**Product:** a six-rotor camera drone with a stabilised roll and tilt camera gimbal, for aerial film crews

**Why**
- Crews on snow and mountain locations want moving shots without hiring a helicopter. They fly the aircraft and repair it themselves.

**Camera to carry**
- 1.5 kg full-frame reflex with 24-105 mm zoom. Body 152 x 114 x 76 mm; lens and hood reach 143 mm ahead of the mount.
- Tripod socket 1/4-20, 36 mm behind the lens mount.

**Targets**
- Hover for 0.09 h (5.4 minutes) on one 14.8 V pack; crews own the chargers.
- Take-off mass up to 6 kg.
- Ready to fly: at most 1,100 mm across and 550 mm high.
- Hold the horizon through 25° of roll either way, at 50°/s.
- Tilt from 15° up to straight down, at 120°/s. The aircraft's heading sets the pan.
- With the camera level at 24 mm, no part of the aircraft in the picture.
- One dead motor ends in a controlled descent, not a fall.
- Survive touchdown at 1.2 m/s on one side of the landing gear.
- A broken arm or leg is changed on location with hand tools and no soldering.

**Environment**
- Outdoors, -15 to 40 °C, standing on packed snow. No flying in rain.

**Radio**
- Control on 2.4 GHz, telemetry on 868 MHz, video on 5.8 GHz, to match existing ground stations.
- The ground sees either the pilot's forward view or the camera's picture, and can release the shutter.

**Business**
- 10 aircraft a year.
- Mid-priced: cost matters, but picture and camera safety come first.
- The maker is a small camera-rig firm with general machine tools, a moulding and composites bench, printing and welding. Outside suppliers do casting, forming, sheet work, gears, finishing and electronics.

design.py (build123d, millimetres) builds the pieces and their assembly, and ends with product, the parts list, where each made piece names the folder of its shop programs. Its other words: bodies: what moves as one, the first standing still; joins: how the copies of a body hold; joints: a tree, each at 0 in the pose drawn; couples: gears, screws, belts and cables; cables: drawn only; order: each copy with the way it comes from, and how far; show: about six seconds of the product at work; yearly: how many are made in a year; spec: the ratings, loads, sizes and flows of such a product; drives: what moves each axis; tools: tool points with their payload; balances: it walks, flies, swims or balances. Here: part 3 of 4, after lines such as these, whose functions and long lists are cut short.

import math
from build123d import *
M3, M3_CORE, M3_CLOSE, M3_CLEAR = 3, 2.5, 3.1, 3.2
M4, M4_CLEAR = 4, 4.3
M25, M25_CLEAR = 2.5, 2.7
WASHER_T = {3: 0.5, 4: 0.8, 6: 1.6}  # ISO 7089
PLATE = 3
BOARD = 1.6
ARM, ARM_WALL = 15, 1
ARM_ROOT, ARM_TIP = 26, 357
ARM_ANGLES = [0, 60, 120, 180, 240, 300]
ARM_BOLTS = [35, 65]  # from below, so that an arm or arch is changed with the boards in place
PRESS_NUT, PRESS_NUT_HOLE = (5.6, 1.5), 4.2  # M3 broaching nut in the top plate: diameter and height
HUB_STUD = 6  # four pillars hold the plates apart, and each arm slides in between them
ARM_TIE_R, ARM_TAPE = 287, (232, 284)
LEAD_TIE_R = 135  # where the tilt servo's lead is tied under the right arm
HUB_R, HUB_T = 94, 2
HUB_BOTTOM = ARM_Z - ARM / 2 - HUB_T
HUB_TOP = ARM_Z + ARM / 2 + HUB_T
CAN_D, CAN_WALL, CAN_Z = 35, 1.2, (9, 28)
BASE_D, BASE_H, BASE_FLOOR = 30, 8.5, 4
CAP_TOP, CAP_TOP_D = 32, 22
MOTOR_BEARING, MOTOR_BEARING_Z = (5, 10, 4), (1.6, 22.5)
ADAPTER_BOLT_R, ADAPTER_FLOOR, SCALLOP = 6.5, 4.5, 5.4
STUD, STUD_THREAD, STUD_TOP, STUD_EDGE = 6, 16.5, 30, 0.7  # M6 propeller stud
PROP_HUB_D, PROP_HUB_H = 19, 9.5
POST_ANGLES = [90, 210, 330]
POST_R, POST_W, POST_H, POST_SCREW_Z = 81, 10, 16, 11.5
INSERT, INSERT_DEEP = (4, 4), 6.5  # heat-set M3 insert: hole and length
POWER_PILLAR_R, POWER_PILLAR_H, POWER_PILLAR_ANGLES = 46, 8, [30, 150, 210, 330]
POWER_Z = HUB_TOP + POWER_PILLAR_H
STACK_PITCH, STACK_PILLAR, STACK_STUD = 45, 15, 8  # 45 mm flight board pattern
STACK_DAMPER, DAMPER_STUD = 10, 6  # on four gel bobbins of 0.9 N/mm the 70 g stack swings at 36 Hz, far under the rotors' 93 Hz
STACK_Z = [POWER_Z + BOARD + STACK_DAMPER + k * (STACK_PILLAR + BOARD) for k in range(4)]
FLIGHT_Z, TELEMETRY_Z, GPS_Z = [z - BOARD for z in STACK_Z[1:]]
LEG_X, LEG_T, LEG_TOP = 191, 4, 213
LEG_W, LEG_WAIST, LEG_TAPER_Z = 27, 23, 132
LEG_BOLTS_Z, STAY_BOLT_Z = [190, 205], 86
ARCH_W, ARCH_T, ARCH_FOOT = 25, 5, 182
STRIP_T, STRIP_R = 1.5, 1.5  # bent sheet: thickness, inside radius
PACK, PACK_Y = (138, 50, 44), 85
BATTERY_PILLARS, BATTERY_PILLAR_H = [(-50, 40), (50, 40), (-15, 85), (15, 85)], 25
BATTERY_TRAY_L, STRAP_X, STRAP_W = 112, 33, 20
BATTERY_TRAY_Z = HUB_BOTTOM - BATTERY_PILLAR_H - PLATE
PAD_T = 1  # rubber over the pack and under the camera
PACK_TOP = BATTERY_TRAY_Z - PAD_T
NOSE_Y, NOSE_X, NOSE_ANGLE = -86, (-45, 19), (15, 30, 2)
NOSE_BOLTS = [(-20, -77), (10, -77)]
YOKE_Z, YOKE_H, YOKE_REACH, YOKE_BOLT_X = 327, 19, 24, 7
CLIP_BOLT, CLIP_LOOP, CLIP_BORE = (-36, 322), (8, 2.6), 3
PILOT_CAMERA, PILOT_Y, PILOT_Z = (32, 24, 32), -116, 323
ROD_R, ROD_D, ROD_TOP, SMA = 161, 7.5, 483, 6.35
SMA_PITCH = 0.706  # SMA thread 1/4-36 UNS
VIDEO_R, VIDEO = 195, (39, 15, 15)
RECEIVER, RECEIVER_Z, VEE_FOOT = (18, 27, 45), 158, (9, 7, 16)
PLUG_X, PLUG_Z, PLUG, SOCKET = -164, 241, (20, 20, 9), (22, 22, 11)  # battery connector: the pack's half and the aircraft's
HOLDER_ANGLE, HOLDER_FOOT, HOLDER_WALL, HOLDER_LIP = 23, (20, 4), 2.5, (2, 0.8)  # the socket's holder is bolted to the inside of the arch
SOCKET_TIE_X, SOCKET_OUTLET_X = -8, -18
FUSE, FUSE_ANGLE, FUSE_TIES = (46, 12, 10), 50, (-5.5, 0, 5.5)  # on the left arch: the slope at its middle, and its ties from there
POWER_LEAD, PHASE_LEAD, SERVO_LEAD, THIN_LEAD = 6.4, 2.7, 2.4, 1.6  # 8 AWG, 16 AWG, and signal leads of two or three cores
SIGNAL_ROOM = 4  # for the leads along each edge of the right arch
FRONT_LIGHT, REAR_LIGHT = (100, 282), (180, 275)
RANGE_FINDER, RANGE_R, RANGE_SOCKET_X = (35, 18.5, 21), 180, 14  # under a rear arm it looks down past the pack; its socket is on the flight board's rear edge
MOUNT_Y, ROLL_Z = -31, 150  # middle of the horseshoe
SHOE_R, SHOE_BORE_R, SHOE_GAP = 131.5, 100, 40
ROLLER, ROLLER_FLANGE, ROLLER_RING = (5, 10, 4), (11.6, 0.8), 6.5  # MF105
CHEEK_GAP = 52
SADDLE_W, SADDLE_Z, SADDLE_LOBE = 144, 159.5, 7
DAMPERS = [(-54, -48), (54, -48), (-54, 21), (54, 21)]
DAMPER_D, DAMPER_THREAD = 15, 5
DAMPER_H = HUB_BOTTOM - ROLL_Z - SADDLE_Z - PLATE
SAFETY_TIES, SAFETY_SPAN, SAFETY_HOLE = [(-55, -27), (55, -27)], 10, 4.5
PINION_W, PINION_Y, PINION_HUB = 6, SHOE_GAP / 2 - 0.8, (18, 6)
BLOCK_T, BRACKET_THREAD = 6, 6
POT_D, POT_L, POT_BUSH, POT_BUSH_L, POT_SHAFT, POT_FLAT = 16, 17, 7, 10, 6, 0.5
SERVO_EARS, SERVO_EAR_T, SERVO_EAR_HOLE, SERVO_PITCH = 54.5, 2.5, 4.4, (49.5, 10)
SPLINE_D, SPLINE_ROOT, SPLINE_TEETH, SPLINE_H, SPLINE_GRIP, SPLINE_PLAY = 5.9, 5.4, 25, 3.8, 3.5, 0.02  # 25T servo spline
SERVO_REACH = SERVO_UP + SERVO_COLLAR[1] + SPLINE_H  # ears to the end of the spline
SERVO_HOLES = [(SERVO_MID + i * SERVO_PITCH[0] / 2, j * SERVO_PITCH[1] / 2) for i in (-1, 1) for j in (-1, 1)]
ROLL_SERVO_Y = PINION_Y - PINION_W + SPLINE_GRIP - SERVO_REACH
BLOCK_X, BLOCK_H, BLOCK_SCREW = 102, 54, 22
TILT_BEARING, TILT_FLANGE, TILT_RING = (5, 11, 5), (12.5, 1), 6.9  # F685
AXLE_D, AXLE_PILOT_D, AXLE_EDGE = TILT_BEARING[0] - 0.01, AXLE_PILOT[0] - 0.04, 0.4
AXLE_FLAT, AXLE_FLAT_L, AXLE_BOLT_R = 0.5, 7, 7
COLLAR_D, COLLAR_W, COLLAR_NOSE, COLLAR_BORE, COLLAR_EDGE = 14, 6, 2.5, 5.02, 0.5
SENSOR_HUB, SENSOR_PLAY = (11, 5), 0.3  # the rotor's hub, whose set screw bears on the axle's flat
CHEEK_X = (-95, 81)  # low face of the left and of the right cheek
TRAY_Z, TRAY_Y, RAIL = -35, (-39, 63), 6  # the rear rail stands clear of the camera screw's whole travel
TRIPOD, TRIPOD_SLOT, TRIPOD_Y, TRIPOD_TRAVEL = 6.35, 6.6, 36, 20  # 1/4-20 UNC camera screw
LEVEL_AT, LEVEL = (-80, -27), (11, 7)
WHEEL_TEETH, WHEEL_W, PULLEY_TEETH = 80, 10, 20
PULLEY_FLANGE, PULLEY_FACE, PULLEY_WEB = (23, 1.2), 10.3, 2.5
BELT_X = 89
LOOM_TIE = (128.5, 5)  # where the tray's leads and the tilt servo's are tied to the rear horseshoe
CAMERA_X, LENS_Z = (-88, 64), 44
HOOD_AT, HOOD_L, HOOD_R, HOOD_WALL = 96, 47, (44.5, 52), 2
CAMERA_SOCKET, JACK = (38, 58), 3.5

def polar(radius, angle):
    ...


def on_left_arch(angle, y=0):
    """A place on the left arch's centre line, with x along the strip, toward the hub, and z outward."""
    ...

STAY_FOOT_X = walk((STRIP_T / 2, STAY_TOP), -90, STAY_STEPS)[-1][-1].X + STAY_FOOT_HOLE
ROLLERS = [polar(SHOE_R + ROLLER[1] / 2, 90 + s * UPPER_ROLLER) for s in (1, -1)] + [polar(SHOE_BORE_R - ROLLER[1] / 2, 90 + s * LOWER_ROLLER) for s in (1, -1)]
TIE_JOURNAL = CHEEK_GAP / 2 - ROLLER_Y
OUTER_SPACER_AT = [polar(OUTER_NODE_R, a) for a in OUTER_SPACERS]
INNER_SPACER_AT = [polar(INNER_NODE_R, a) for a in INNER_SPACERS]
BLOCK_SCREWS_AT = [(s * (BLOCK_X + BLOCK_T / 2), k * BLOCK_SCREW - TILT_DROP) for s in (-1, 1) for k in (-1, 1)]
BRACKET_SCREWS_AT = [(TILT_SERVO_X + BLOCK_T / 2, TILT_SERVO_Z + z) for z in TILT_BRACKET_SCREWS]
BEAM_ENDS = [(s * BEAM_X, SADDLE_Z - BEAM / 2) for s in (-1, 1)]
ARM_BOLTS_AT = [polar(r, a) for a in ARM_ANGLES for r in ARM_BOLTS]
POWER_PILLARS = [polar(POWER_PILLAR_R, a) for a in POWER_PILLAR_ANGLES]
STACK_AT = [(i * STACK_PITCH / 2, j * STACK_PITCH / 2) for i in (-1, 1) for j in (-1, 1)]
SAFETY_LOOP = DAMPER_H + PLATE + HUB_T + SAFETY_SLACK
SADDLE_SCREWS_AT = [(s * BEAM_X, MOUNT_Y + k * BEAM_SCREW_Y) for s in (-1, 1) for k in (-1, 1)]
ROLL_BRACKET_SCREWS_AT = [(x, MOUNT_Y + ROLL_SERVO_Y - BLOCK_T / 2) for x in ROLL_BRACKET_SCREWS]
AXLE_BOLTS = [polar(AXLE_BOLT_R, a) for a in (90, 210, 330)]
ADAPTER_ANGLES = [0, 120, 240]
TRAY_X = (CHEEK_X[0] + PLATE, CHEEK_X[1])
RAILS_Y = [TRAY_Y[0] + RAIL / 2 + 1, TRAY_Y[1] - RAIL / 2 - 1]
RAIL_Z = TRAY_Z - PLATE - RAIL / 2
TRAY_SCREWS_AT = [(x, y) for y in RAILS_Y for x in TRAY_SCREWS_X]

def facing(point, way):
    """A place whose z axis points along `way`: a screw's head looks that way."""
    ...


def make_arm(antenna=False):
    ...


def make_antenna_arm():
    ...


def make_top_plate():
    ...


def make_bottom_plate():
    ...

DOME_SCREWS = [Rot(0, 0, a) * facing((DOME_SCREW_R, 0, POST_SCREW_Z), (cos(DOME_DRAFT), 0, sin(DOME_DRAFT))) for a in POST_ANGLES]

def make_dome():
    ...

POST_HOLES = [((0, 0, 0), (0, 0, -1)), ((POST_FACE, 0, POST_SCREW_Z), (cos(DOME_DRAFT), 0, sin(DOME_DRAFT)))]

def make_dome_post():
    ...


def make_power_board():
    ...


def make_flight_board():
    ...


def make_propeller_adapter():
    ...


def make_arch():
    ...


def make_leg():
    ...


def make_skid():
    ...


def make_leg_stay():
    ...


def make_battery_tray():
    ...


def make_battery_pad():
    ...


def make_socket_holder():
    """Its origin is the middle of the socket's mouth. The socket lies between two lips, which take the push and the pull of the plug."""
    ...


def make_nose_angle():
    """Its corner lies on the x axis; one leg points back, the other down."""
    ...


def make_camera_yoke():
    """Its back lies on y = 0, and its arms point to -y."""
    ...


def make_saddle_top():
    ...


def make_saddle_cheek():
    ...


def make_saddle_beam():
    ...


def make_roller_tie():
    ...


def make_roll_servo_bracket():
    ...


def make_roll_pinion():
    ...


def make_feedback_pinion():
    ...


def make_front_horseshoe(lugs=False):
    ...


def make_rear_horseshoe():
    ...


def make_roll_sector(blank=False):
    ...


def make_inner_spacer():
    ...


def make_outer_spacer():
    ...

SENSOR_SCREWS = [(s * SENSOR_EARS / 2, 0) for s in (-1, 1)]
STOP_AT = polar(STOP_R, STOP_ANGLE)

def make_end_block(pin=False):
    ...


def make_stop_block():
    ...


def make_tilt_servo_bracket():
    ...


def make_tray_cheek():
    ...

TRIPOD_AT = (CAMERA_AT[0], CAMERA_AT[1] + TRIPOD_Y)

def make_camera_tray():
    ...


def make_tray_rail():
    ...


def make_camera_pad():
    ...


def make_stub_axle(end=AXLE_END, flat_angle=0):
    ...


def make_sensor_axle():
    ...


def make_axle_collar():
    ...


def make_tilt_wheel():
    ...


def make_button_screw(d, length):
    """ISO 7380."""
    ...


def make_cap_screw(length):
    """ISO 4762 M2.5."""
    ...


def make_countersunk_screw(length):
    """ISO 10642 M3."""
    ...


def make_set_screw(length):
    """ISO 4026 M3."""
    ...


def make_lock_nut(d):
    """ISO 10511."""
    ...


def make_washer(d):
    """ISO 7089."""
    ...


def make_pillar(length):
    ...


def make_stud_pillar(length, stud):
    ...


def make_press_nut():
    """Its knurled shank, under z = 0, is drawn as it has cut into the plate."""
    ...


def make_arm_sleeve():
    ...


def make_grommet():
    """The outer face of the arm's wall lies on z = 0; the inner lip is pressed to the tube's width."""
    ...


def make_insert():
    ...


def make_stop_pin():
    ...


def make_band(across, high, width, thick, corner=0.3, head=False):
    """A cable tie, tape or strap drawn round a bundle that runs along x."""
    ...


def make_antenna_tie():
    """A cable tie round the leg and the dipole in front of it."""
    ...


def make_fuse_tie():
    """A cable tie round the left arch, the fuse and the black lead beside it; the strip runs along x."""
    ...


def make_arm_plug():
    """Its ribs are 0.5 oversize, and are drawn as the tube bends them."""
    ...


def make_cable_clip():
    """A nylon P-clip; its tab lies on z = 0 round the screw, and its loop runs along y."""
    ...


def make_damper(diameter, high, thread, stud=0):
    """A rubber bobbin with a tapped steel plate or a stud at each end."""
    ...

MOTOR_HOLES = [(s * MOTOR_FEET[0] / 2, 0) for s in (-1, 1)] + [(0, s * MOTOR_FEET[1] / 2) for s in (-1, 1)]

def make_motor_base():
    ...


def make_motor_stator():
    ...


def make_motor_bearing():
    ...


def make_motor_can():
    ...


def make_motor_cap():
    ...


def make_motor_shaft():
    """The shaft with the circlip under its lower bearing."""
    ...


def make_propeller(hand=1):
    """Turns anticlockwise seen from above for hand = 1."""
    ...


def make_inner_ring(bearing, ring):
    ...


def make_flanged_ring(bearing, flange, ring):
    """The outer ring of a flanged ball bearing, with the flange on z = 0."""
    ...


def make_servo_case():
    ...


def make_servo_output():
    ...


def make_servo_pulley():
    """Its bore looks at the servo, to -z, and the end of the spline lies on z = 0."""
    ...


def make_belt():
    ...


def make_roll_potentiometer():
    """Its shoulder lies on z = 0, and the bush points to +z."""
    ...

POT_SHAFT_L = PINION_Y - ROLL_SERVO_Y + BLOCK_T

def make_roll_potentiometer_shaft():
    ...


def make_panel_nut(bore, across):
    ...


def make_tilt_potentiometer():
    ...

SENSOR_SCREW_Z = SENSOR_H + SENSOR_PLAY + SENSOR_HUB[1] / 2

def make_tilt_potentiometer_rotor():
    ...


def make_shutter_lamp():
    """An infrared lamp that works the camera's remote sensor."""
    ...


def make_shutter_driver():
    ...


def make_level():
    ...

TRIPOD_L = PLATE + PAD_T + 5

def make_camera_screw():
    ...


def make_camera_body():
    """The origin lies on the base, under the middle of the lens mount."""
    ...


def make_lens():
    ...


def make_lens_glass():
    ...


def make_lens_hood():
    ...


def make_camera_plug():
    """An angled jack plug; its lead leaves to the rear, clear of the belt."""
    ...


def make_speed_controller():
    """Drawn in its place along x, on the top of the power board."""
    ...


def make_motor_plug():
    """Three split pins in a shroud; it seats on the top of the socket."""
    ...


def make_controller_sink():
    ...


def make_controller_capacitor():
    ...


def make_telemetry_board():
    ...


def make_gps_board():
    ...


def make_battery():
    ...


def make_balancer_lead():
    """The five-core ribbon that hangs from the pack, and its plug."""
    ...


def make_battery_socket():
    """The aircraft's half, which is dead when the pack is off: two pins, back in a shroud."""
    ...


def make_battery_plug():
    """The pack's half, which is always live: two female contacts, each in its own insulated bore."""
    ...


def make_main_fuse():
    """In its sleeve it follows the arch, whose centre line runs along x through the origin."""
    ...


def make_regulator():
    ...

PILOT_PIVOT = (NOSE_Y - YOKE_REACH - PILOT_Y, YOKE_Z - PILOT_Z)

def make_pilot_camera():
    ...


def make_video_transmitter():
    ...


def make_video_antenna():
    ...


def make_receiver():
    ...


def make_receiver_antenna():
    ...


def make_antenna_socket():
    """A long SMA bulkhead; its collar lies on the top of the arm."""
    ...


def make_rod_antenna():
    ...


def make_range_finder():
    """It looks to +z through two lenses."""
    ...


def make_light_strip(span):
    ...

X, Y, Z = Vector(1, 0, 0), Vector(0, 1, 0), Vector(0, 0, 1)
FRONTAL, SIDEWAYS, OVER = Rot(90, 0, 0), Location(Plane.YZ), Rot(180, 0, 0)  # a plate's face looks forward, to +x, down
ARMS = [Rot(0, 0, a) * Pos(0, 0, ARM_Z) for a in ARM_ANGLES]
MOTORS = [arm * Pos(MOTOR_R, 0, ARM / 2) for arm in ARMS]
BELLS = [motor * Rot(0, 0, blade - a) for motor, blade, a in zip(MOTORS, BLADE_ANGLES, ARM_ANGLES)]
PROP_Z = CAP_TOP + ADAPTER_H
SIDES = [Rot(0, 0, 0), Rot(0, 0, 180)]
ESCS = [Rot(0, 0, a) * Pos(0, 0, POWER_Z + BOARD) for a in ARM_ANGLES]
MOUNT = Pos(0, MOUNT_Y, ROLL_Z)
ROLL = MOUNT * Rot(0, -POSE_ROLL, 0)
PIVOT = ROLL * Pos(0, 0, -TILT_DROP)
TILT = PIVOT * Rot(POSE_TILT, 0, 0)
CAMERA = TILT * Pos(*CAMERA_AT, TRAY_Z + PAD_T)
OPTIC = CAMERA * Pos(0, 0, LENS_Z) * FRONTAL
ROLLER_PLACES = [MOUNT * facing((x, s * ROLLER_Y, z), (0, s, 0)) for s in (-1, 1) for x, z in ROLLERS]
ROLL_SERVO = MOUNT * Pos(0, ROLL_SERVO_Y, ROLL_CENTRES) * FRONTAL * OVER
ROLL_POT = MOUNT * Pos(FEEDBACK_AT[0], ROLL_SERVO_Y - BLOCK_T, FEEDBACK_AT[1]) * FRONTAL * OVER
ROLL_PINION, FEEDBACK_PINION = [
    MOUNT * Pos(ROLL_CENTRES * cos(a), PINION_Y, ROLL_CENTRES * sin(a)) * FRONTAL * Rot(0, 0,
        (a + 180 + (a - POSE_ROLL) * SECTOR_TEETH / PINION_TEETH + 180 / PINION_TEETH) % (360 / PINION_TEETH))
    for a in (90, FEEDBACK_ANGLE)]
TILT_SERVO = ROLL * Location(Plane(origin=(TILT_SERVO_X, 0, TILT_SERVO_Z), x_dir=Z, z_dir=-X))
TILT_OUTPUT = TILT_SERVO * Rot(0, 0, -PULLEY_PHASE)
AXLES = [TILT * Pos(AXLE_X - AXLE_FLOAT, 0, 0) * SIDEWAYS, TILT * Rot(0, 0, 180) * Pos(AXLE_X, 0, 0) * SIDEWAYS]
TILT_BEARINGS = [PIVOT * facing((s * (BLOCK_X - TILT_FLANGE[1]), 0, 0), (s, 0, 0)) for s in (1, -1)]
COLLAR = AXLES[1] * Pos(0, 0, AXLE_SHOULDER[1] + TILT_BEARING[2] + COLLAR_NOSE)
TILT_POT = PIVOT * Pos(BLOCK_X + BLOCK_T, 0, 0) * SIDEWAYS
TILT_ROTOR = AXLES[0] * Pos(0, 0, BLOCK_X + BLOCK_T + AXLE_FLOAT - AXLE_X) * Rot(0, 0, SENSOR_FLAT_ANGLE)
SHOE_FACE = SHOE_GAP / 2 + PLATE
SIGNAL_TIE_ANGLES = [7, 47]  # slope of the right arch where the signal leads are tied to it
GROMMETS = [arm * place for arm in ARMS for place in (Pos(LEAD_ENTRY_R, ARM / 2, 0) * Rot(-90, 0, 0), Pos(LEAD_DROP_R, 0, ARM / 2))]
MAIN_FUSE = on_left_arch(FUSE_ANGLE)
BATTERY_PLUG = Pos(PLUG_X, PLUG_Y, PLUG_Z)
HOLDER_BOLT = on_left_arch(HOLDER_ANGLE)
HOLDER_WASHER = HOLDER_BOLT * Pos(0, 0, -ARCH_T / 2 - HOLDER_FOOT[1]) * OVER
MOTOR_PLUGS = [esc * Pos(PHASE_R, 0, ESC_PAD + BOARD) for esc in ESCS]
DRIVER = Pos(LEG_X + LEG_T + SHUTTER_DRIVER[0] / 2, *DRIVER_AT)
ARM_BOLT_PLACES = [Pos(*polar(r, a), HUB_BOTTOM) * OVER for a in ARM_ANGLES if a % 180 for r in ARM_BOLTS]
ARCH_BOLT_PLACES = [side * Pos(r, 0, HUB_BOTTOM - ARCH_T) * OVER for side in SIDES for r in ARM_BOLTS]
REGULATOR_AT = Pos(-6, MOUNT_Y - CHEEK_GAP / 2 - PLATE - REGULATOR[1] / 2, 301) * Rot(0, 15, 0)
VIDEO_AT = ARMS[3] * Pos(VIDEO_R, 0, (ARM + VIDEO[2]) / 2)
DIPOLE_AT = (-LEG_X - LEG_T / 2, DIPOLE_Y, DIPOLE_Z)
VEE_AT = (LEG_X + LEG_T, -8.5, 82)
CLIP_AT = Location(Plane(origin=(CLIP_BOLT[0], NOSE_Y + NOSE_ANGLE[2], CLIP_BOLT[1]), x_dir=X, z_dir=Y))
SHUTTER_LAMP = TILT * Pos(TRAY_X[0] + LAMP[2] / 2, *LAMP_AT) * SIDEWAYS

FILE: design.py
CAMERA_PLUG_AT = CAMERA * facing((CAMERA_X[1], *CAMERA_SOCKET), X)

if __name__ == "__main__":
    arm, m3x5, m3x6, m3x8, m3x10 = make_arm(), *[make_button_screw(3, n) for n in (5, 6, 8, 10)]
    m3x12, m3x16, m3x25, m3x30 = [make_button_screw(3, n) for n in (12, 16, 25, 30)]
    m4x6, m4x8, m4x16 = [make_button_screw(4, n) for n in (6, 8, 16)]
    sunk, cap_screw, arm_sleeve, grommet = make_countersunk_screw(8), make_cap_screw(8), make_arm_sleeve(), make_grommet()
    nut3, nut4, nut6, washer3, washer4, washer6 = [make(d) for make in (make_lock_nut, make_washer) for d in (3, 4, 6)]
    base, stator, bearing, can, cap, shaft = make_motor_base(), make_motor_stator(), make_motor_bearing(), make_motor_can(), make_motor_cap(), make_motor_shaft()
    adapter, ccw, cw, plug, post = make_propeller_adapter(), make_propeller(1), make_propeller(-1), make_arm_plug(), make_dome_post()
    arch, leg, skid, stay = make_arch(), make_leg(), make_skid(), make_leg_stay()
    esc, sink, capacitor = make_speed_controller(), make_controller_sink(), make_controller_capacitor()
    short_pillar, long_pillar, top_pillar = make_pillar(POWER_PILLAR_H), make_pillar(BATTERY_PILLAR_H), make_pillar(STACK_PILLAR)
    stack_pillar, hub_pillar, press_nut, motor_plug = make_stud_pillar(STACK_PILLAR, STACK_STUD), make_stud_pillar(ARM, HUB_STUD), make_press_nut(), make_motor_plug()
    board_damper, damper = make_damper(8, STACK_DAMPER, M3, DAMPER_STUD), make_damper(DAMPER_D, DAMPER_H, M4)
    cheek, beam, tie = make_saddle_cheek(), make_saddle_beam(), make_roller_tie()
    roller, roller_ring = make_flanged_ring(ROLLER, ROLLER_FLANGE, ROLLER_RING), make_inner_ring(ROLLER, ROLLER_RING)
    tilt_outer, tilt_inner = make_flanged_ring(TILT_BEARING, TILT_FLANGE, TILT_RING), make_inner_ring(TILT_BEARING, TILT_RING)
    inner_spacer, outer_spacer, servo, output = make_inner_spacer(), make_outer_spacer(), make_servo_case(), make_servo_output()
    tray_cheek, rail = make_tray_cheek(), make_tray_rail()
    arm_tie, fuse_tie = make_band(ARM, ARM, 2.5, 1, head=True), make_fuse_tie()
    safety_tie = make_band(SAFETY_SPAN - 1, SAFETY_LOOP, 3.6, 1, head=True)
    signal_tie, loom_tie = make_band(ARCH_W + 2 * SIGNAL_ROOM, ARCH_T + 0.05, 2.5, 1, head=True), make_band(6.05, PLATE + 2 * SERVO_LEAD, 2.5, 1, head=True)
    strap = make_band(PACK[1], PACK[2] + PAD_T + PLATE, STRAP_W, 1.5)
    front_light, rear_light = make_light_strip(FRONT_LIGHT), make_light_strip(REAR_LIGHT)
    assembly = Compound(children=[
        Pos(0, 0, HUB_BOTTOM) * make_bottom_plate(),  # Bottom plate-1
        Pos(0, 0, HUB_TOP - HUB_T) * make_top_plate(),  # Top plate-1
        ARMS[0] * make_antenna_arm(),  # Antenna arm-1
        *[place * arm for place in ARMS[1:4]],  # Arm
        *[place * arm for place in ARMS[4:]],  # Front arm
        *[place * facing((ARM_TIP, 0, 0), X) * plug for place in ARMS],  # Arm plug
        *[place * Pos(ARM_TIE_R, 0, 0) * arm_tie for place in ARMS],  # Arm tie
        *[place * Pos(r, 0, ARM_WALL - ARM / 2) * arm_sleeve for place in ARMS for r in ARM_BOLTS],  # Arm sleeve
        *[place * grommet for place in GROMMETS],  # Grommet
        ARMS[0] * Pos(sum(ARM_TAPE) / 2, 0, 0) * make_band(ARM, ARM, ARM_TAPE[1] - ARM_TAPE[0], 0.4),  # Arm tape-1
        ARMS[0] * Pos(LEAD_TIE_R, 0, -SERVO_LEAD / 2) * make_band(ARM, ARM + SERVO_LEAD, 2.5, 1, head=True),  # Lead tie-1
        *[Pos(x, y, HUB_BOTTOM + HUB_T) * hub_pillar for x, y in POWER_PILLARS],  # Hub pillar
        *[Pos(x, y, HUB_BOTTOM) * OVER * m3x6 for x, y in POWER_PILLARS],  # Pillar screw, thread lock
        *[Pos(x, y, HUB_TOP) * press_nut for x, y in ARM_BOLTS_AT],  # Arm nut
        *[place * washer3 for place in ARM_BOLT_PLACES],  # Arm washer
        *[place * Pos(0, 0, WASHER_T[3]) * m3x25 for place in ARM_BOLT_PLACES],  # Arm bolt, thread lock
        *[place * m3x30 for place in ARCH_BOLT_PLACES],  # Arch bolt, thread lock
        *[place * base for place in MOTORS],  # Motor base
        *[place * stator for place in MOTORS],  # Motor stator
        *[place * Pos(0, 0, z) * bearing for place in MOTORS for z in MOTOR_BEARING_Z],  # Motor bearing
        *[place * can for place in BELLS],  # Motor rotor
        *[place * cap for place in BELLS],  # Motor cap
        *[place * shaft for place in BELLS],  # Motor shaft
        *[place * Pos(x, y, -ARM_WALL) * OVER * m3x5 for place in MOTORS for x, y in MOTOR_HOLES[:2]],  # Motor screw, thread lock
        *[place * Pos(0, 0, CAP_TOP) * adapter for place in BELLS],  # Propeller adapter
        *[place * Pos(*polar(ADAPTER_BOLT_R, a), CAP_TOP + ADAPTER_FLOOR) * cap_screw for place in BELLS for a in ADAPTER_ANGLES],  # Adapter screw, thread lock
        *[place * Pos(0, 0, PROP_Z) * ccw for place in BELLS[0::2]],  # Propeller CCW
        *[place * Pos(0, 0, PROP_Z) * cw for place in BELLS[1::2]],  # Propeller CW
        *[place * Pos(0, 0, PROP_Z + PROP_HUB_H) * washer6 for place in BELLS],  # Stud washer
        *[place * Pos(0, 0, PROP_Z + PROP_HUB_H + WASHER_T[6]) * nut6 for place in BELLS],  # Stud nut

        *[side * arch for side in SIDES],  # Arch
        *[side * Pos(LEG_X, 0, 0) * SIDEWAYS * leg for side in SIDES],  # Leg
        *[side * Pos(LEG_X + LEG_T / 2, 0, 0) * skid for side in SIDES],  # Skid
        *[side * Pos(LEG_X + LEG_T, 0, 0) * stay for side in SIDES],  # Leg stay
        *[side * facing((LEG_X, 0, z), -X) * washer4 for side in SIDES for z in LEG_BOLTS_Z],  # Leg washer
        *[side * facing((LEG_X - WASHER_T[4], 0, z), -X) * m4x16 for side in SIDES for z in LEG_BOLTS_Z],  # Leg bolt
        *[side * facing((LEG_X + LEG_T + ARCH_T, 0, z), X) * nut4 for side in SIDES for z in LEG_BOLTS_Z],  # Leg nut
        *[side * facing((LEG_X, 0, STAY_BOLT_Z), -X) * m3x10 for side in SIDES],  # Stay bolt
        *[side * facing((LEG_X + LEG_T + STRIP_T, 0, STAY_BOLT_Z), X) * nut3 for side in SIDES],  # Stay nut
        *[side * Pos(LEG_X + LEG_T + STAY_FOOT_X, 0, 0.04) * OVER * make_countersunk_screw(10) for side in SIDES],  # Skid screw
        *[side * Pos(LEG_X + LEG_T + STAY_FOOT_X, 0, PLATE + STRIP_T) * nut3 for side in SIDES],  # Skid nut

        Pos(0, 0, HUB_TOP) * make_dome(),  # Dome-1
        *[Rot(0, 0, a) * Pos(POST_R, 0, HUB_TOP) * post for a in POST_ANGLES],  # Dome post
        *[Rot(0, 0, a) * Pos(POST_R, 0, HUB_TOP) * facing(*hole) * make_insert() for hole in POST_HOLES for a in POST_ANGLES],  # Post insert
        *[Pos(*polar(POST_R, a), HUB_TOP - HUB_T) * OVER * m3x6 for a in POST_ANGLES],  # Post screw, thread lock
        *[Pos(0, 0, HUB_TOP) * place * m3x6 for place in DOME_SCREWS],  # Dome screw, nylon patch
        *[Pos(x, y, HUB_TOP) * short_pillar for x, y in POWER_PILLARS],  # Board pillar
        Pos(0, 0, POWER_Z) * make_power_board(),  # Power board-1
        *[Pos(x, y, POWER_Z + BOARD) * m3x5 for x, y in POWER_PILLARS],  # Board screw, thread lock
        *[place * esc for place in ESCS],  # Speed controller
        *[place * sink for place in ESCS],  # Controller heat sink
        *[place * capacitor for place in ESCS],  # Controller capacitor
        *[place * motor_plug for place in MOTOR_PLUGS],  # Motor plug
        *[Pos(x, y, POWER_Z + BOARD) * board_damper for x, y in STACK_AT],  # Board damper
        *[Pos(x, y, POWER_Z) * OVER * nut3 for x, y in STACK_AT],  # Board damper nut
        *[Pos(x, y, z) * stack_pillar for z in STACK_Z[:2] for x, y in STACK_AT],  # Stack pillar
        *[Pos(x, y, STACK_Z[2]) * top_pillar for x, y in STACK_AT],  # Top pillar
        Pos(0, 0, FLIGHT_Z) * make_flight_board(),  # Flight board-1
        Pos(0, 0, TELEMETRY_Z) * make_telemetry_board(),  # Telemetry radio-1
        Pos(0, 0, GPS_Z) * make_gps_board(),  # GPS and compass-1
        *[Pos(x, y, STACK_Z[3]) * m3x8 for x, y in STACK_AT],  # Stack screw

        *[Pos(x, y, BATTERY_TRAY_Z + PLATE) * long_pillar for x, y in BATTERY_PILLARS],  # Battery pillar
        *[Pos(x, y, HUB_BOTTOM + HUB_T) * m3x8 for x, y in BATTERY_PILLARS],  # Battery pillar screw, thread lock
        Pos(0, 0, BATTERY_TRAY_Z) * make_battery_tray(),  # Battery tray-1

        *[Pos(x, y, BATTERY_TRAY_Z + 0.04) * OVER * sunk for x, y in BATTERY_PILLARS],  # Battery tray screw, thread lock
        Pos(0, 0, PACK_TOP) * make_battery_pad(),  # Battery pad-1
        Pos(0, PACK_Y, PACK_TOP - PACK[2] / 2) * make_battery(),  # Battery-1
        Pos(5 - PACK[0] / 2, PACK_Y + 10, PACK_TOP - PACK[2]) * make_balancer_lead(),  # Balancer lead-1
        *[Pos(s * STRAP_X, PACK_Y, PACK_TOP + (PLATE + PAD_T - PACK[2]) / 2) * strap for s in (-1, 1)],  # Battery strap
        BATTERY_PLUG * make_battery_socket(),  # Battery socket-1
        BATTERY_PLUG * make_battery_plug(),  # Battery plug-1
        BATTERY_PLUG * make_socket_holder(),  # Socket holder-1
        BATTERY_PLUG * Pos(SOCKET_TIE_X, -HOLDER_WALL / 2, -HOLDER_WALL / 2) * make_band(SOCKET[1] + HOLDER_WALL, SOCKET[2] + HOLDER_WALL, 3.6, 1, head=True),  # Socket tie-1
        HOLDER_BOLT * Pos(0, 0, ARCH_T / 2) * m3x16,  # Holder bolt-1
        HOLDER_WASHER * washer3,  # Holder washer-1
        HOLDER_WASHER * Pos(0, 0, WASHER_T[3]) * nut3,  # Holder nut-1
        MAIN_FUSE * make_main_fuse(),  # Main fuse-1
        *[on_left_arch(FUSE_ANGLE + a) * fuse_tie for a in FUSE_TIES],  # Fuse tie
        *[SIDES[1] * on_left_arch(a) * signal_tie for a in SIGNAL_TIE_ANGLES],  # Signal tie

        Pos(0, NOSE_Y, HUB_BOTTOM) * make_nose_angle(),  # Nose angle-1
        *[Pos(x, y, HUB_BOTTOM + HUB_T) * m3x10 for x, y in NOSE_BOLTS],  # Nose bolt
        *[Pos(x, y, HUB_BOTTOM - NOSE_ANGLE[2]) * OVER * nut3 for x, y in NOSE_BOLTS],  # Nose nut
        Pos(0, NOSE_Y, YOKE_Z) * make_camera_yoke(),  # Camera yoke-1
        *[facing((s * YOKE_BOLT_X, NOSE_Y - STRIP_T, YOKE_Z), -Y) * m3x8 for s in (-1, 1)],  # Yoke bolt
        *[facing((s * YOKE_BOLT_X, NOSE_Y + NOSE_ANGLE[2], YOKE_Z), Y) * nut3 for s in (-1, 1)],  # Yoke nut
        CLIP_AT * make_cable_clip(),  # Cable clip-1
        facing((CLIP_BOLT[0], NOSE_Y, CLIP_BOLT[1]), -Y) * m3x10,  # Clip bolt-1
        CLIP_AT * Pos(0, 0, 2) * nut3,  # Clip nut-1
        Pos(0, PILOT_Y, PILOT_Z) * make_pilot_camera(),  # Pilot camera-1
        *[facing((s * (PILOT_CAMERA[0] / 2 + STRIP_T), NOSE_Y - YOKE_REACH, YOKE_Z), X * s) * m3x6 for s in (-1, 1)],  # Pilot camera screw, nylon patch
        REGULATOR_AT * make_regulator(),  # Servo regulator-1
        VIDEO_AT * make_video_transmitter(),  # Video transmitter-1
        ARMS[3] * Pos(VIDEO_R - 7, 0, VIDEO[2] / 2) * make_band(ARM, ARM + VIDEO[2], 15, 0.4),  # Transmitter tape-1
        ARMS[3] * Pos(VIDEO_R + 27, 0, (VIDEO[2] / 2 + 4.5) / 2) * make_band(ARM, ARM + VIDEO[2] / 2 + 4.5, 9, 0.4),  # Coupling tape-1
        Pos(DIPOLE_AT) * make_video_antenna(),  # Video antenna-1
        Pos(DIPOLE_AT[0], 0, ARCH_FOOT - 5) * make_antenna_tie(),  # Antenna tie-1
        Pos(LEG_X + LEG_T + RECEIVER[0] / 2, 0, RECEIVER_Z) * make_receiver(),  # Receiver-1
        Pos(LEG_X + (LEG_T + RECEIVER[0]) / 2, 0, RECEIVER_Z) * Rot(0, 90, 0) * make_band(LEG_W, LEG_T + RECEIVER[0], 12, 0.4),  # Receiver tape-1
        DRIVER * make_shutter_driver(),  # Shutter driver-1
        Pos(VEE_AT) * make_receiver_antenna(),  # Receiver antenna-1
        ARMS[0] * Pos(ROD_R, 0, ARM / 2) * make_antenna_socket(),  # Antenna socket-1
        ARMS[0] * Pos(ROD_R, 0, -ARM / 2) * OVER * make_panel_nut(SMA, 8),  # Antenna nut-1
        ARMS[0] * Pos(ROD_R, 0, ARM / 2) * make_rod_antenna(),  # Rod antenna-1
        *[place * Pos(sum(FRONT_LIGHT) / 2, 0, -ARM / 2) * OVER * front_light for place in ARMS[4:]],  # Front light strip
        *[place * Pos(sum(REAR_LIGHT) / 2, s * ARM / 2, 0) * Rot(-90 * s, 0, 0) * rear_light for place, s in zip(ARMS[1:3], (-1, 1))],  # Rear light strip
        ARMS[1] * Pos(RANGE_R, 0, -(ARM + RANGE_FINDER[2]) / 2) * OVER * make_range_finder(),  # Range finder-1

        *[Pos(x, y, HUB_BOTTOM - DAMPER_H) * damper for x, y in DAMPERS],  # Mount damper
        *[Pos(x, y, HUB_BOTTOM + HUB_T) * m4x6 for x, y in DAMPERS],  # Upper damper screw, thread lock
        *[Pos(x, y, ROLL_Z + SADDLE_Z) * OVER * washer4 for x, y in DAMPERS],  # Damper washer
        *[Pos(x, y, ROLL_Z + SADDLE_Z - WASHER_T[4]) * OVER * m4x8 for x, y in DAMPERS],  # Lower damper screw, thread lock
        *[Pos(x, y, HUB_BOTTOM + HUB_T - SAFETY_LOOP / 2) * OVER * safety_tie for x, y in SAFETY_TIES],  # Safety tie
        Pos(0, 0, ROLL_Z + SADDLE_Z) * make_saddle_top(),  # Saddle top-1
        *[Pos(x, y, ROLL_Z + SADDLE_Z + PLATE) * m3x8 for x, y in SADDLE_SCREWS_AT + ROLL_BRACKET_SCREWS_AT],  # Saddle screw, thread lock
        *[MOUNT * Pos(0, y, 0) * FRONTAL * cheek for y in (-CHEEK_GAP / 2, CHEEK_GAP / 2 + PLATE)],  # Saddle cheek
        *[MOUNT * Pos(x, 0, z) * beam for x, z in BEAM_ENDS],  # Saddle beam
        *[MOUNT * facing((x, s * (CHEEK_GAP / 2 + PLATE), z), Y * s) * m3x8 for s in (-1, 1) for x, z in BEAM_ENDS],  # Beam screw, thread lock
        *[place * roller for place in ROLLER_PLACES],  # Roller
        *[place * roller_ring for place in ROLLER_PLACES],  # Roller inner ring
        *[MOUNT * facing((x, -CHEEK_GAP / 2, z), Y) * tie for x, z in ROLLERS],  # Roller tie
        *[place * Pos(0, 0, TIE_JOURNAL + PLATE) * m3x10 for place in ROLLER_PLACES],  # Roller screw, thread lock
        MOUNT * Pos(0, ROLL_SERVO_Y, 0) * FRONTAL * make_roll_servo_bracket(),  # Roll servo bracket-1
        ROLL_SERVO * servo,  # Roll servo-1
        ROLL_PINION * Pos(0, 0, PINION_W - SPLINE_GRIP + SERVO_REACH) * OVER * output,  # Roll servo output-1
        *[place * Pos(x, y, SERVO_EAR_T) * washer3 for place in (ROLL_SERVO, TILT_SERVO) for x, y in SERVO_HOLES],  # Servo washer
        *[place * Pos(x, y, SERVO_EAR_T + WASHER_T[3]) * m3x8 for place in (ROLL_SERVO, TILT_SERVO) for x, y in SERVO_HOLES],  # Servo screw, thread lock
        ROLL_PINION * make_roll_pinion(),  # Roll pinion-1
        ROLL_PINION * OVER * m3x6,  # Pinion screw, thread lock-1
        ROLL_POT * make_roll_potentiometer(),  # Roll potentiometer-1
        FEEDBACK_PINION * Pos(0, 0, POT_SHAFT_L) * OVER * make_roll_potentiometer_shaft(),  # Roll potentiometer shaft-1
        ROLL_POT * Pos(0, 0, BLOCK_T) * make_panel_nut(POT_BUSH, 10),  # Potentiometer nut-1
        FEEDBACK_PINION * make_feedback_pinion(),  # Feedback pinion-1
        FEEDBACK_PINION * facing((POT_SHAFT / 2 - POT_FLAT + 6, 0, PINION_W + PINION_HUB[1] / 2), X) * make_set_screw(6),  # Pinion set screw-1

        ROLL * Pos(0, -SHOE_GAP / 2, 0) * FRONTAL * make_front_horseshoe(),  # Front horseshoe-1
        ROLL * Pos(0, SHOE_FACE, 0) * FRONTAL * make_rear_horseshoe(),  # Rear horseshoe-1
        ROLL * Pos(0, SHOE_GAP / 2, 0) * FRONTAL * make_roll_sector(),  # Roll sector-1
        *[ROLL * facing((x, -SHOE_GAP / 2, z), Y) * inner_spacer for x, z in INNER_SPACER_AT],  # Inner spacer
        *[ROLL * facing((x, -SHOE_GAP / 2, z), Y) * outer_spacer for x, z in OUTER_SPACER_AT],  # Outer spacer
        *[ROLL * facing((x, -SHOE_FACE, z), -Y) * m3x8 for x, z in BLOCK_SCREWS_AT + BRACKET_SCREWS_AT + INNER_SPACER_AT + OUTER_SPACER_AT],  # Front horseshoe screw, thread lock
        *[ROLL * facing((x, SHOE_FACE, z), Y) * m3x8 for x, z in BLOCK_SCREWS_AT + BRACKET_SCREWS_AT + INNER_SPACER_AT],  # Rear horseshoe screw, thread lock
        *[ROLL * facing((x, SHOE_FACE, z), Y) * m3x12 for x, z in OUTER_SPACER_AT],  # Sector screw, thread lock
        PIVOT * Pos(BLOCK_X, 0, 0) * SIDEWAYS * make_end_block(),  # End block-1
        PIVOT * Pos(-BLOCK_X - BLOCK_T, 0, 0) * SIDEWAYS * make_stop_block(),  # Stop block-1
        PIVOT * facing((TRAY_X[0], *STOP_AT), -X) * make_stop_pin(),  # Stop pin-1
        *[place * tilt_outer for place in TILT_BEARINGS],  # Tilt bearing
        *[place * tilt_inner for place in TILT_BEARINGS],  # Tilt bearing inner ring
        TILT_SERVO * Pos(0, 0, -BLOCK_T) * make_tilt_servo_bracket(),  # Tilt servo bracket-1
        TILT_SERVO * servo,  # Tilt servo-1
        TILT_OUTPUT * output,  # Tilt servo output-1
        TILT_OUTPUT * Pos(0, 0, SERVO_REACH) * make_servo_pulley(),  # Tilt pulley-1
        TILT_OUTPUT * Pos(0, 0, SERVO_REACH + PULLEY_WEB) * m3x6,  # Pulley screw, thread lock-1
        PIVOT * Location(Plane(origin=(BELT_X, 0, 0), x_dir=Z, z_dir=X)) * make_belt(),  # Tilt belt-1
        TILT_POT * make_tilt_potentiometer(),  # Tilt potentiometer-1
        TILT_ROTOR * make_tilt_potentiometer_rotor(),  # Tilt potentiometer rotor-1
        TILT_ROTOR * facing((AXLE_D / 2 - AXLE_FLAT + 4, 0, SENSOR_SCREW_Z), X) * make_set_screw(4),  # Sensor set screw, thread lock-1
        *[TILT_POT * Pos(x, y, 2) * m3x6 for x, y in SENSOR_SCREWS],  # Potentiometer screw, thread lock
        ROLL * Location(Plane(origin=(LOOM_TIE[0], (SHOE_GAP + PLATE) / 2, LOOM_TIE[1]), x_dir=Z, z_dir=Y)) * loom_tie,  # Loom tie-1

        *[TILT * Pos(x, 0, 0) * SIDEWAYS * tray_cheek for x in CHEEK_X],  # Tray cheek
        *[TILT * Pos(0, y, RAIL_Z) * rail for y in RAILS_Y],  # Tray rail
        *[TILT * facing((x + s * PLATE, y, RAIL_Z), X * s) * m3x8 for x, s in zip(TRAY_X, (-1, 1)) for y in RAILS_Y],  # Rail screw, thread lock
        TILT * Pos(0, 0, TRAY_Z - PLATE) * make_camera_tray(),  # Camera tray-1
        *[TILT * Pos(x, y, TRAY_Z - 0.04) * sunk for x, y in TRAY_SCREWS_AT],  # Tray screw, thread lock
        AXLES[0] * make_sensor_axle(),  # Sensor axle-1
        AXLES[1] * make_stub_axle(),  # Stub axle-1
        AXLES[0] * Pos(0, 0, -WHEEL_W) * make_tilt_wheel(),  # Tilt wheel-1
        *[AXLES[0] * Pos(x, y, -WHEEL_W - PLATE) * OVER * m3x16 for x, y in AXLE_BOLTS],  # Wheel screw, thread lock
        *[AXLES[1] * Pos(x, y, -PLATE) * OVER * m3x6 for x, y in AXLE_BOLTS],  # Axle screw, thread lock
        COLLAR * make_axle_collar(),  # Axle collar-1
        COLLAR * facing((AXLE_D / 2 - AXLE_FLAT + 4, 0, COLLAR_W / 2), X) * make_set_screw(4),  # Collar set screw, thread lock-1
        TILT * Pos(*TRIPOD_AT, TRAY_Z) * make_camera_pad(),  # Camera pad-1
        TILT * Pos(*LEVEL_AT, TRAY_Z) * make_level(),  # Spirit level-1
        SHUTTER_LAMP * make_shutter_lamp(),  # Shutter lamp-1
        TILT * Pos(*TRIPOD_AT, TRAY_Z - PLATE) * OVER * make_camera_screw(),  # Camera screw-1
        CAMERA * make_camera_body(),  # Camera body-1
        OPTIC * make_lens(),  # Zoom lens-1
        OPTIC * make_lens_glass(),  # Front glass-1
        OPTIC * Pos(0, 0, HOOD_AT) * make_lens_hood(),  # Lens hood-1
        CAMERA_PLUG_AT * make_camera_plug(),  # Camera plug-1
    ])


# ================================================================ product
def copies(name, first=1, last=None):
    return [f"{name}-{k}" for k in range(first, (last or first) + 1)]


def spot(place, *point):
    return [round(v, 2) for v in (place * Pos(*point or (0, 0, 0))).position]


def way(place, *direction):
    return [round(v, 5) for v in (place * Pos(*direction)).position - place.position]


def thread(d, start, end, male=False, pitch=None):
    pitch = pitch or {2.5: 0.45, 3: 0.5, 4: 0.7, 6: 1, 6.35: 1.27, 7: 0.75}[d]
    return {"male": male, "d": d, "pitch": pitch, "from": [round(v, 3) for v in start], "to": [round(v, 3) for v in end]}


def tapped(depth, *holes, d=M3):
    """Threads from the mouths (point, outward way) into a piece."""
    return [thread(d, point, Vector(point) - Vector(out) * depth) for point, out in holes]


def made(folder, material, finish, **more):
    return {"folder": folder, "material": material, "finish": finish, **more}


def bought(name, material, finish, grams, **more):
    return {"bought": name, "material": material, "finish": finish, "grams": grams, **more}


def standard(name, finish="stainless steel"):
    return {"bought": name, "finish": finish}


def put(names, direction, travel=40):
    names = [names] if isinstance(names, str) else names
    return {"put": names, "from": [round(v, 5) for v in direction], "travel": travel}


def one_by_one(name, directions, travel=40, first=1):
    return [put(f"{name}-{k}", direction, travel) for k, direction in enumerate(directions, first)]


def wound(names, how="tied"):
    return {"put": names, "in_place": how}


LAMINATE, ALLOY, SHEET, ACETAL = "phenolic laminate", "aluminium 6061-T6", "aluminium 5052-H32", "acetal (POM)"
STAINLESS, RUBBER, HARD_ALLOY = "stainless steel 303", "rubber EPDM", "aluminium 7075-T6"
CARBON, BLACK, ORANGE, COPPER, BLUE = "#1c1c1e plastic", "#26272b anodised aluminium", "#e07a12 anodised aluminium", "#d98a55 anodised aluminium", "#1565c8 plastic"
GREY, DARK_STEEL = "#4a4c50 anodised aluminium", "blackened steel"
MOTOR = "brushless outrunner motor 2814, 760 rpm/V, 35 A, 14.8 V"
ESC = "brushless speed controller 40 A, 3 to 6 cells, with capacitor, heat sink and motor socket"
SERVO = "digital metal-gear servo 6 V, 1 N m, 0.09 s/60 deg, for an outside potentiometer"
ROLL_SENSOR, TILT_SENSOR = "three-turn potentiometer 5 kohm, 6 mm shaft", "hollow-shaft potentiometer 5 kohm, 5 mm bore, with a set screw hub"
ROLLER_BEARING, AXLE_BEARING = "flanged ball bearing MF105ZZ 5 x 10 x 4", "flanged ball bearing F685ZZ 5 x 11 x 5"
PACK_NAME = "LiPo pack 4S 14.8 V 6.6 Ah 30C with balancer lead"
CONNECTOR = "polarised connector pair with 6.5 mm bullet contacts, 200 A"
REFLEX = "full-frame reflex camera with 24-105 mm zoom lens, hood and video plug"
UP, DOWN = (0, 0, 1), (0, 0, -1)
ROTORS = range(1, len(ARM_ANGLES) + 1)
PROPELLERS = [f"Propeller {'CCW' if k % 2 else 'CW'}-{(k + 1) // 2}" for k in ROTORS]
ARM_NAMES = ["Antenna arm-1", *copies("Arm", 1, 3), *copies("Front arm", 1, 2)]
OUTWARD = [way(arm, 1, 0, 0) for arm in ARMS]
ROLL_X, ROLL_UP, TILT_Y, TILT_UP_WAY = Vector(way(ROLL, 1, 0, 0)), Vector(way(ROLL, 0, 0, 1)), Vector(way(TILT, 0, 1, 0)), Vector(way(TILT, 0, 0, 1))
LOCKED, PATCHED = ", thread lock", ", nylon patch"  # the patch where liquid lock would craze the plastic


def through(thickness, points):
    return tapped(thickness, *[((x, y, thickness), UP) for x, y in points])


PIECES = {
    "Bottom plate": made("bottom_plate", LAMINATE, CARBON),
    "Top plate": made("top_plate", LAMINATE, CARBON),
    "Arm": made("arm", ALLOY, BLACK),
    "Front arm": made("arm", ALLOY, COPPER),
    "Antenna arm": made("antenna_arm", ALLOY, BLACK),
    "Propeller adapter": made("propeller_adapter", ALLOY, "aluminium", threads=[thread(STUD, (0, 0, STUD_TOP), (0, 0, STUD_THREAD), True)]),
    "Arch": made("arch", HARD_ALLOY, BLACK),
    "Leg": made("leg", HARD_ALLOY, BLACK),
    "Skid": made("skid", LAMINATE, CARBON),
    "Leg stay": made("leg_stay", SHEET, BLACK),
    "Dome": made("dome", "PETG", "clear"),
    "Dome post": made("dome_post", "PA12", "black plastic"),
    "Power board": made("power_board", "FR4", "black plastic"),
    "Flight board": made("flight_board", "FR4", "black plastic"),
    "Battery tray": made("battery_tray", LAMINATE, CARBON),
    "Battery pad": made("battery_pad", RUBBER, "black rubber"),
    "Socket holder": made("socket_holder", "PA12", "#1b3f7a plastic"),
    "Nose angle": made("nose_angle", ALLOY, ORANGE),
    "Camera yoke": made("camera_yoke", SHEET, GREY),
    "Saddle top": made("saddle_top", LAMINATE, CARBON),
    "Saddle cheek": made("saddle_cheek", LAMINATE, CARBON),
    "Saddle beam": made("saddle_beam", ALLOY, BLACK),
    "Roller tie": made("roller_tie", ALLOY, "aluminium"),
    "Roll servo bracket": made("roll_servo_bracket", ALLOY, BLACK),
    "Roll pinion": made("roll_pinion", ACETAL, "black plastic"),
    "Feedback pinion": made("feedback_pinion", ACETAL, "black plastic"),
    "Front horseshoe": made("front_horseshoe", LAMINATE, CARBON),
    "Rear horseshoe": made("rear_horseshoe", LAMINATE, CARBON),
    "Roll sector": made("roll_sector", LAMINATE, "#b08a3a plastic"),
    "Inner spacer": made("inner_spacer", ALLOY, ORANGE),
    "Outer spacer": made("outer_spacer", ALLOY, ORANGE),
    "End block": made("end_block", ALLOY, BLACK),
    "Stop block": made("stop_block", ALLOY, BLACK),
    "Tilt servo bracket": made("tilt_servo_bracket", ALLOY, BLACK),
    "Tray cheek": made("tray_cheek", LAMINATE, CARBON),
    "Tray rail": made("tray_rail", ALLOY, BLACK),
    "Camera tray": made("camera_tray", LAMINATE, CARBON),
    "Stub axle": made("stub_axle", STAINLESS, "stainless steel"),
    "Sensor axle": made("sensor_axle", STAINLESS, "stainless steel"),
    "Tilt wheel": made("tilt_wheel", ALLOY, BLACK),
    "Axle collar": made("axle_collar", ALLOY, ORANGE),
    "Camera pad": made("camera_pad", RUBBER, "black rubber"),

    "Motor base": bought(MOTOR, "aluminium", ORANGE, 14, threads=tapped(BASE_FLOOR, *[((x, y, 0), DOWN) for x, y in MOTOR_HOLES])),
    "Motor stator": bought(MOTOR, "steel", "copper", 50),
    "Motor bearing": bought(MOTOR, "steel", "steel", 1.5),
    "Motor rotor": bought(MOTOR, "steel", "#26272b paint", 30),
    "Motor cap": bought(MOTOR, "aluminium", ORANGE, 9, threads=tapped(CAP_TOP - CAN_Z[1] + 0.5,
        *[((*polar(ADAPTER_BOLT_R, a), CAP_TOP), UP) for a in ADAPTER_ANGLES], d=M25)),
    "Motor shaft": bought(MOTOR, "steel", "steel", 6),
    "Propeller CCW": bought("carbon propeller 12 x 4.5 inch, anticlockwise", "carbon fibre", "#2b2a29 plastic", 22),
    "Propeller CW": bought("carbon propeller 12 x 4.5 inch, clockwise", "carbon fibre", "#2b2a29 plastic", 22),
    "Speed controller": bought(ESC, "FR4", "#7a2a1c plastic", 22),
    "Controller heat sink": bought(ESC, "aluminium", "aluminium", 10),
    "Controller capacitor": bought(ESC, "aluminium", "black plastic", 4),
    "Motor plug": bought("keyed three-pole motor plug, 3.5 mm contacts, 30 A lasting and 60 A peak", "PA6", "#d8a81c plastic", 3),
    "Telemetry radio": bought("telemetry radio board 868 MHz, 5 V 0.5 W", "FR4", "black plastic", 16),
    "GPS and compass": bought("GPS receiver and compass on a ground disc, 5 V 0.3 W", "FR4", "black plastic", 26),
    "Battery": bought(PACK_NAME, "lithium polymer", BLUE, 650),
    "Balancer lead": bought(PACK_NAME, "PA6", "white plastic", 2),
    "Battery socket": bought(CONNECTOR, "PA6", BLUE, 10),
    "Battery plug": bought(CONNECTOR, "PA6", BLUE, 10),
    "Battery strap": bought("hook and loop strap 20 mm", "fabric", "black fabric", 4),
    "Servo regulator": bought("switching regulator 6 V 5 A in shrink sleeve", "PVC", BLUE, 14),
    "Pilot camera": bought("board camera in a case, 12 V 1 W", "ABS", "black plastic", 32,
                           threads=tapped(5, *[((s * PILOT_CAMERA[0] / 2, *PILOT_PIVOT), (s, 0, 0)) for s in (-1, 1)])),
    "Video transmitter": bought("video transmitter 5.8 GHz, 7 to 17 V 2 W, with two inputs switched by a receiver channel, and a 12 V outlet", "aluminium", "#8c8d90 paint", 22),
    "Video antenna": bought("sleeve dipole antenna 5.8 GHz", "ABS", "black plastic", 6),
    "Receiver": bought("radio control receiver 2.4 GHz, 5 V 0.3 W", "ABS", "black plastic", 16),
    "Receiver antenna": bought("V dipole antenna holder", "PA6", "#55565a plastic", 3),
    "Antenna socket": bought("SMA bulkhead socket with nut", "brass", "brass", 4,
                             threads=[thread(SMA, (0, 0, -ARM - 5), (0, 0, -ARM + 1), True, SMA_PITCH), thread(SMA, (0, 0, 9), (0, 0, 3), True, SMA_PITCH)]),
    "Antenna nut": bought("SMA bulkhead nut 1/4-36", "brass", "brass", 0.6, threads=[thread(SMA, (0, 0, 0), (0, 0, 2.5), pitch=SMA_PITCH)]),
    "Rod antenna": bought("rod antenna 868 MHz, SMA", "ABS", "black plastic", 10, threads=[thread(SMA, (0, 0, 3), (0, 0, 9.5), pitch=SMA_PITCH)]),
    "Front light strip": bought("self-adhesive LED strip, 13 to 17 V 0.9 W", "silicone", "white plastic", 4),
    "Rear light strip": bought("self-adhesive LED strip, 13 to 17 V 0.5 W", "silicone", "white plastic", 2),
    "Roll servo": bought(SERVO, "PA6", "black plastic", 53),
    "Roll servo output": bought(SERVO, "steel", "steel", 1.4, threads=tapped(5, ((0, 0, SERVO_REACH), UP))),
    "Tilt servo": bought(SERVO, "PA6", "black plastic", 53),
    "Tilt servo output": bought(SERVO, "steel", "steel", 1.4, threads=tapped(5, ((0, 0, SERVO_REACH), UP))),
    "Roll potentiometer": bought(ROLL_SENSOR, "PA6", "black plastic", 9, threads=[thread(POT_BUSH, (0, 0, POT_BUSH_L), (0, 0, 0), True)]),
    "Roll potentiometer shaft": bought(ROLL_SENSOR, "steel", "steel", 4),
    "Potentiometer nut": bought("panel nut M7 x 0.75", "brass", "nickel", 0.8, threads=[thread(POT_BUSH, (0, 0, 0), (0, 0, 2.5))]),
    "Tilt potentiometer": bought(TILT_SENSOR, "PA6", "black plastic", 4),
    "Tilt potentiometer rotor": bought(TILT_SENSOR, "brass", "brass", 4,
                                       threads=tapped(SENSOR_HUB[0] / 2 - AXLE_D / 2, ((SENSOR_HUB[0] / 2, 0, SENSOR_SCREW_Z), (1, 0, 0)))),
    "Tilt pulley": bought("timing pulley HTD 3M, 20 teeth, for a 25T servo spline", "aluminium", GREY, 8),
    "Tilt belt": bought("timing belt HTD 300-3M-9, 3 mm pitch", "rubber", "black rubber", 6),
    "Roller": bought(ROLLER_BEARING, "steel", "steel", 1),
    "Roller inner ring": bought(ROLLER_BEARING, "steel", "steel", 0.4),
    "Tilt bearing": bought(AXLE_BEARING, "steel", "steel", 1.6),
    "Tilt bearing inner ring": bought(AXLE_BEARING, "steel", "steel", 0.6),
    # the dampers' threads are steel, bonded to the rubber
    "Mount damper": bought("rubber bobbin damper 15 x 30, M4", "rubber", "black rubber", 8,
                           threads=tapped(DAMPER_THREAD, ((0, 0, DAMPER_H), UP), ((0, 0, 0), DOWN), d=M4)),
    "Board damper": bought("silicone gel bobbin damper 8 x 10, 0.9 N/mm, two studs M3 x 6", "silicone", "#c9c9c4 plastic", 1.3,
                           threads=[thread(M3, (0, 0, z + s * DAMPER_STUD), (0, 0, z), True) for z, s in ((0, -1), (STACK_DAMPER, 1))]),
    "Board pillar": bought("aluminium hexagon pillar M3 x 8", "aluminium", BLACK, 0.4, threads=through(POWER_PILLAR_H, [(0, 0)])),
    "Hub pillar": bought("aluminium hexagon pillar M3 x 15 with a 6 mm stud", "aluminium", BLACK, 1,
                         threads=[*tapped(HUB_STUD, ((0, 0, 0), DOWN)), thread(M3, (0, 0, ARM + HUB_STUD), (0, 0, ARM), True)]),
    "Arm nut": bought("knurled broaching nut M3 for laminate, 4.2 mm hole", "stainless steel", "stainless steel", 0.3,
                      threads=tapped(2 * PRESS_NUT[1], ((0, 0, PRESS_NUT[1]), UP))),
    "Battery pillar": bought("aluminium hexagon pillar M3 x 25", "aluminium", BLACK, 1.3, threads=through(BATTERY_PILLAR_H, [(0, 0)])),
    "Stack pillar": bought("nylon hexagon pillar M3 x 15 with an 8 mm stud", "PA6", "black plastic", 0.5,
                           threads=[*tapped(STACK_STUD, ((0, 0, 0), DOWN)), thread(M3, (0, 0, STACK_PILLAR + STACK_STUD), (0, 0, STACK_PILLAR), True)]),
    "Top pillar": bought("nylon hexagon pillar M3 x 15", "PA6", "black plastic", 0.4, threads=through(STACK_PILLAR, [(0, 0)])),
    "Arm sleeve": bought("aluminium round spacer M3 x 14, plain, outside 6", "aluminium", "aluminium", 0.75),
    "Grommet": bought("rubber grommet for a 10 mm hole, 10 x 7, 1 mm panel", "rubber", "black rubber", 0.65, flexible=True),
    "Main fuse": bought("MIDI fuse 175 A 32 V in shrink sleeve", "PVC", "#7d8590 plastic", 9),
    "Arm plug": bought("ribbed square tube plug 15 x 15, short", "LDPE", "black plastic", 0.7),
    "Cable clip": bought("nylon P-clip 3 mm, M3", "PA6", "white plastic", 0.4),
    **{name + " tie": bought("cable tie 2.5 x 100", "PA6", "black plastic", 0.3, flexible=True) for name in ("Arm", "Lead", "Signal", "Antenna", "Fuse", "Loom")},
    **{name + " tie": bought("cable tie 3.6 x 140", "PA6", "black plastic", 0.6, flexible=True) for name in ("Safety", "Socket")},
    "Arm tape": bought("cloth tape 50 mm", "fabric", "#55565a plastic", 1),
    "Transmitter tape": bought("cloth tape 15 mm", "fabric", "#77787c plastic", 0.5),
    "Coupling tape": bought("cloth tape 9 mm", "fabric", "#77787c plastic", 0.3),
    "Receiver tape": bought("cloth tape 12 mm", "fabric", "#55565a plastic", 0.4),
    "Shutter driver": bought("infrared shutter driver for a receiver channel, 5 V 0.1 W, its outlet limited to 40 mA", "PVC", "#8a8a55 plastic", 1.5),
    "Shutter lamp": bought("infrared shutter lamp 1.5 V 20 mA", "PVC", "black plastic", 0.3),
    "Range finder": bought("laser range finder 0.1 to 12 m, 5 V 0.6 W, for -20 to 60 deg C", "ABS", "black plastic", 12),
    "Spirit level": bought("round spirit level 11 x 7", "acrylic", "#9be01e plastic", 0.8),
    "Camera screw": bought("knurled camera screw 1/4-20 UNC", "steel", "stainless steel", 9, threads=[thread(TRIPOD, (0, 0, -TRIPOD_L), (0, 0, 0), True)]),
    "Camera body": bought(REFLEX, "magnesium", "#1b1b1d plastic", 850, threads=tapped(6.5, ((0, TRIPOD_Y, 0), DOWN), d=TRIPOD)),
    "Zoom lens": bought(REFLEX, "PC", "#202022 plastic", 560),
    "Front glass": bought(REFLEX, "glass", "#3a4a4c glass", 60),
    "Lens hood": bought(REFLEX, "PC", "#18181a plastic", 30),
    "Camera plug": bought(REFLEX, "PVC", "black plastic", 3),
    "Post insert": standard(f"INSERT M3x{INSERT[1]}", "brass"),
    "Stop pin": bought("hardened dowel pin 5 m6 x 16, stainless steel C1, ISO 8734", "stainless steel 420", "stainless steel", 2.4),
    "Pinion set screw": standard("ISO4026 M3x6"), **{name + " set screw" + LOCKED: standard("ISO4026 M3x4") for name in ("Collar", "Sensor")},
    "Adapter screw" + LOCKED: standard("ISO4762 M2.5x8", DARK_STEEL),
    "Stud washer": standard("ISO7089 M6"), "Stud nut": standard("ISO7040 M6"),
    "Leg washer": standard("ISO7089 M4"), "Leg nut": standard("ISO10511 M4"), "Leg bolt": standard("ISO7380 M4x16"),
    **{name + " washer": standard("ISO7089 M3") for name in ("Arm", "Servo", "Holder")}, "Damper washer": standard("ISO7089 M4"),
    **{name: standard("ISO10511 M3") for name in ("Holder nut", "Stay nut", "Skid nut", "Board damper nut", "Nose nut", "Yoke nut", "Clip nut")},
    **{name: standard("ISO10642 M3x8") for name in ("Battery tray screw" + LOCKED, "Tray screw" + LOCKED)},
    "Skid screw": standard("ISO10642 M3x10"),
    "Upper damper screw" + LOCKED: standard("ISO7380 M4x6"), "Lower damper screw" + LOCKED: standard("ISO7380 M4x8"),
    **{name: standard(f"ISO7380 M3x{length}") for length, names in {
        5: [n + " screw" + LOCKED for n in ("Motor", "Board")],
        6: ["Dome screw" + PATCHED, "Pilot camera screw" + PATCHED, *[n + " screw" + LOCKED for n in ("Pillar", "Post", "Pinion", "Pulley", "Potentiometer", "Axle")]],
        8: ["Stack screw", "Yoke bolt", *[n + " screw" + LOCKED for n in ("Battery pillar", "Saddle", "Beam", "Servo", "Front horseshoe", "Rear horseshoe", "Rail")]],
        10: ["Stay bolt", "Nose bolt", "Clip bolt", "Roller screw" + LOCKED],
        12: ["Sector screw" + LOCKED],
        16: ["Holder bolt", "Wheel screw" + LOCKED],
        25: ["Arm bolt" + LOCKED],
        30: ["Arch bolt" + LOCKED]}.items() for name in names},
}

BELL_COPIES = [[f"{name}-{k}" for name in ("Motor rotor", "Motor cap", "Motor shaft")] for k in ROTORS]
STATOR_COPIES = [[f"Motor base-{k}", f"Motor stator-{k}", *copies("Motor bearing", 2 * k - 1, 2 * k)] for k in ROTORS]
CAMERA_COPIES = ["Camera body-1", "Zoom lens-1", "Front glass-1", "Lens hood-1", "Camera plug-1"]
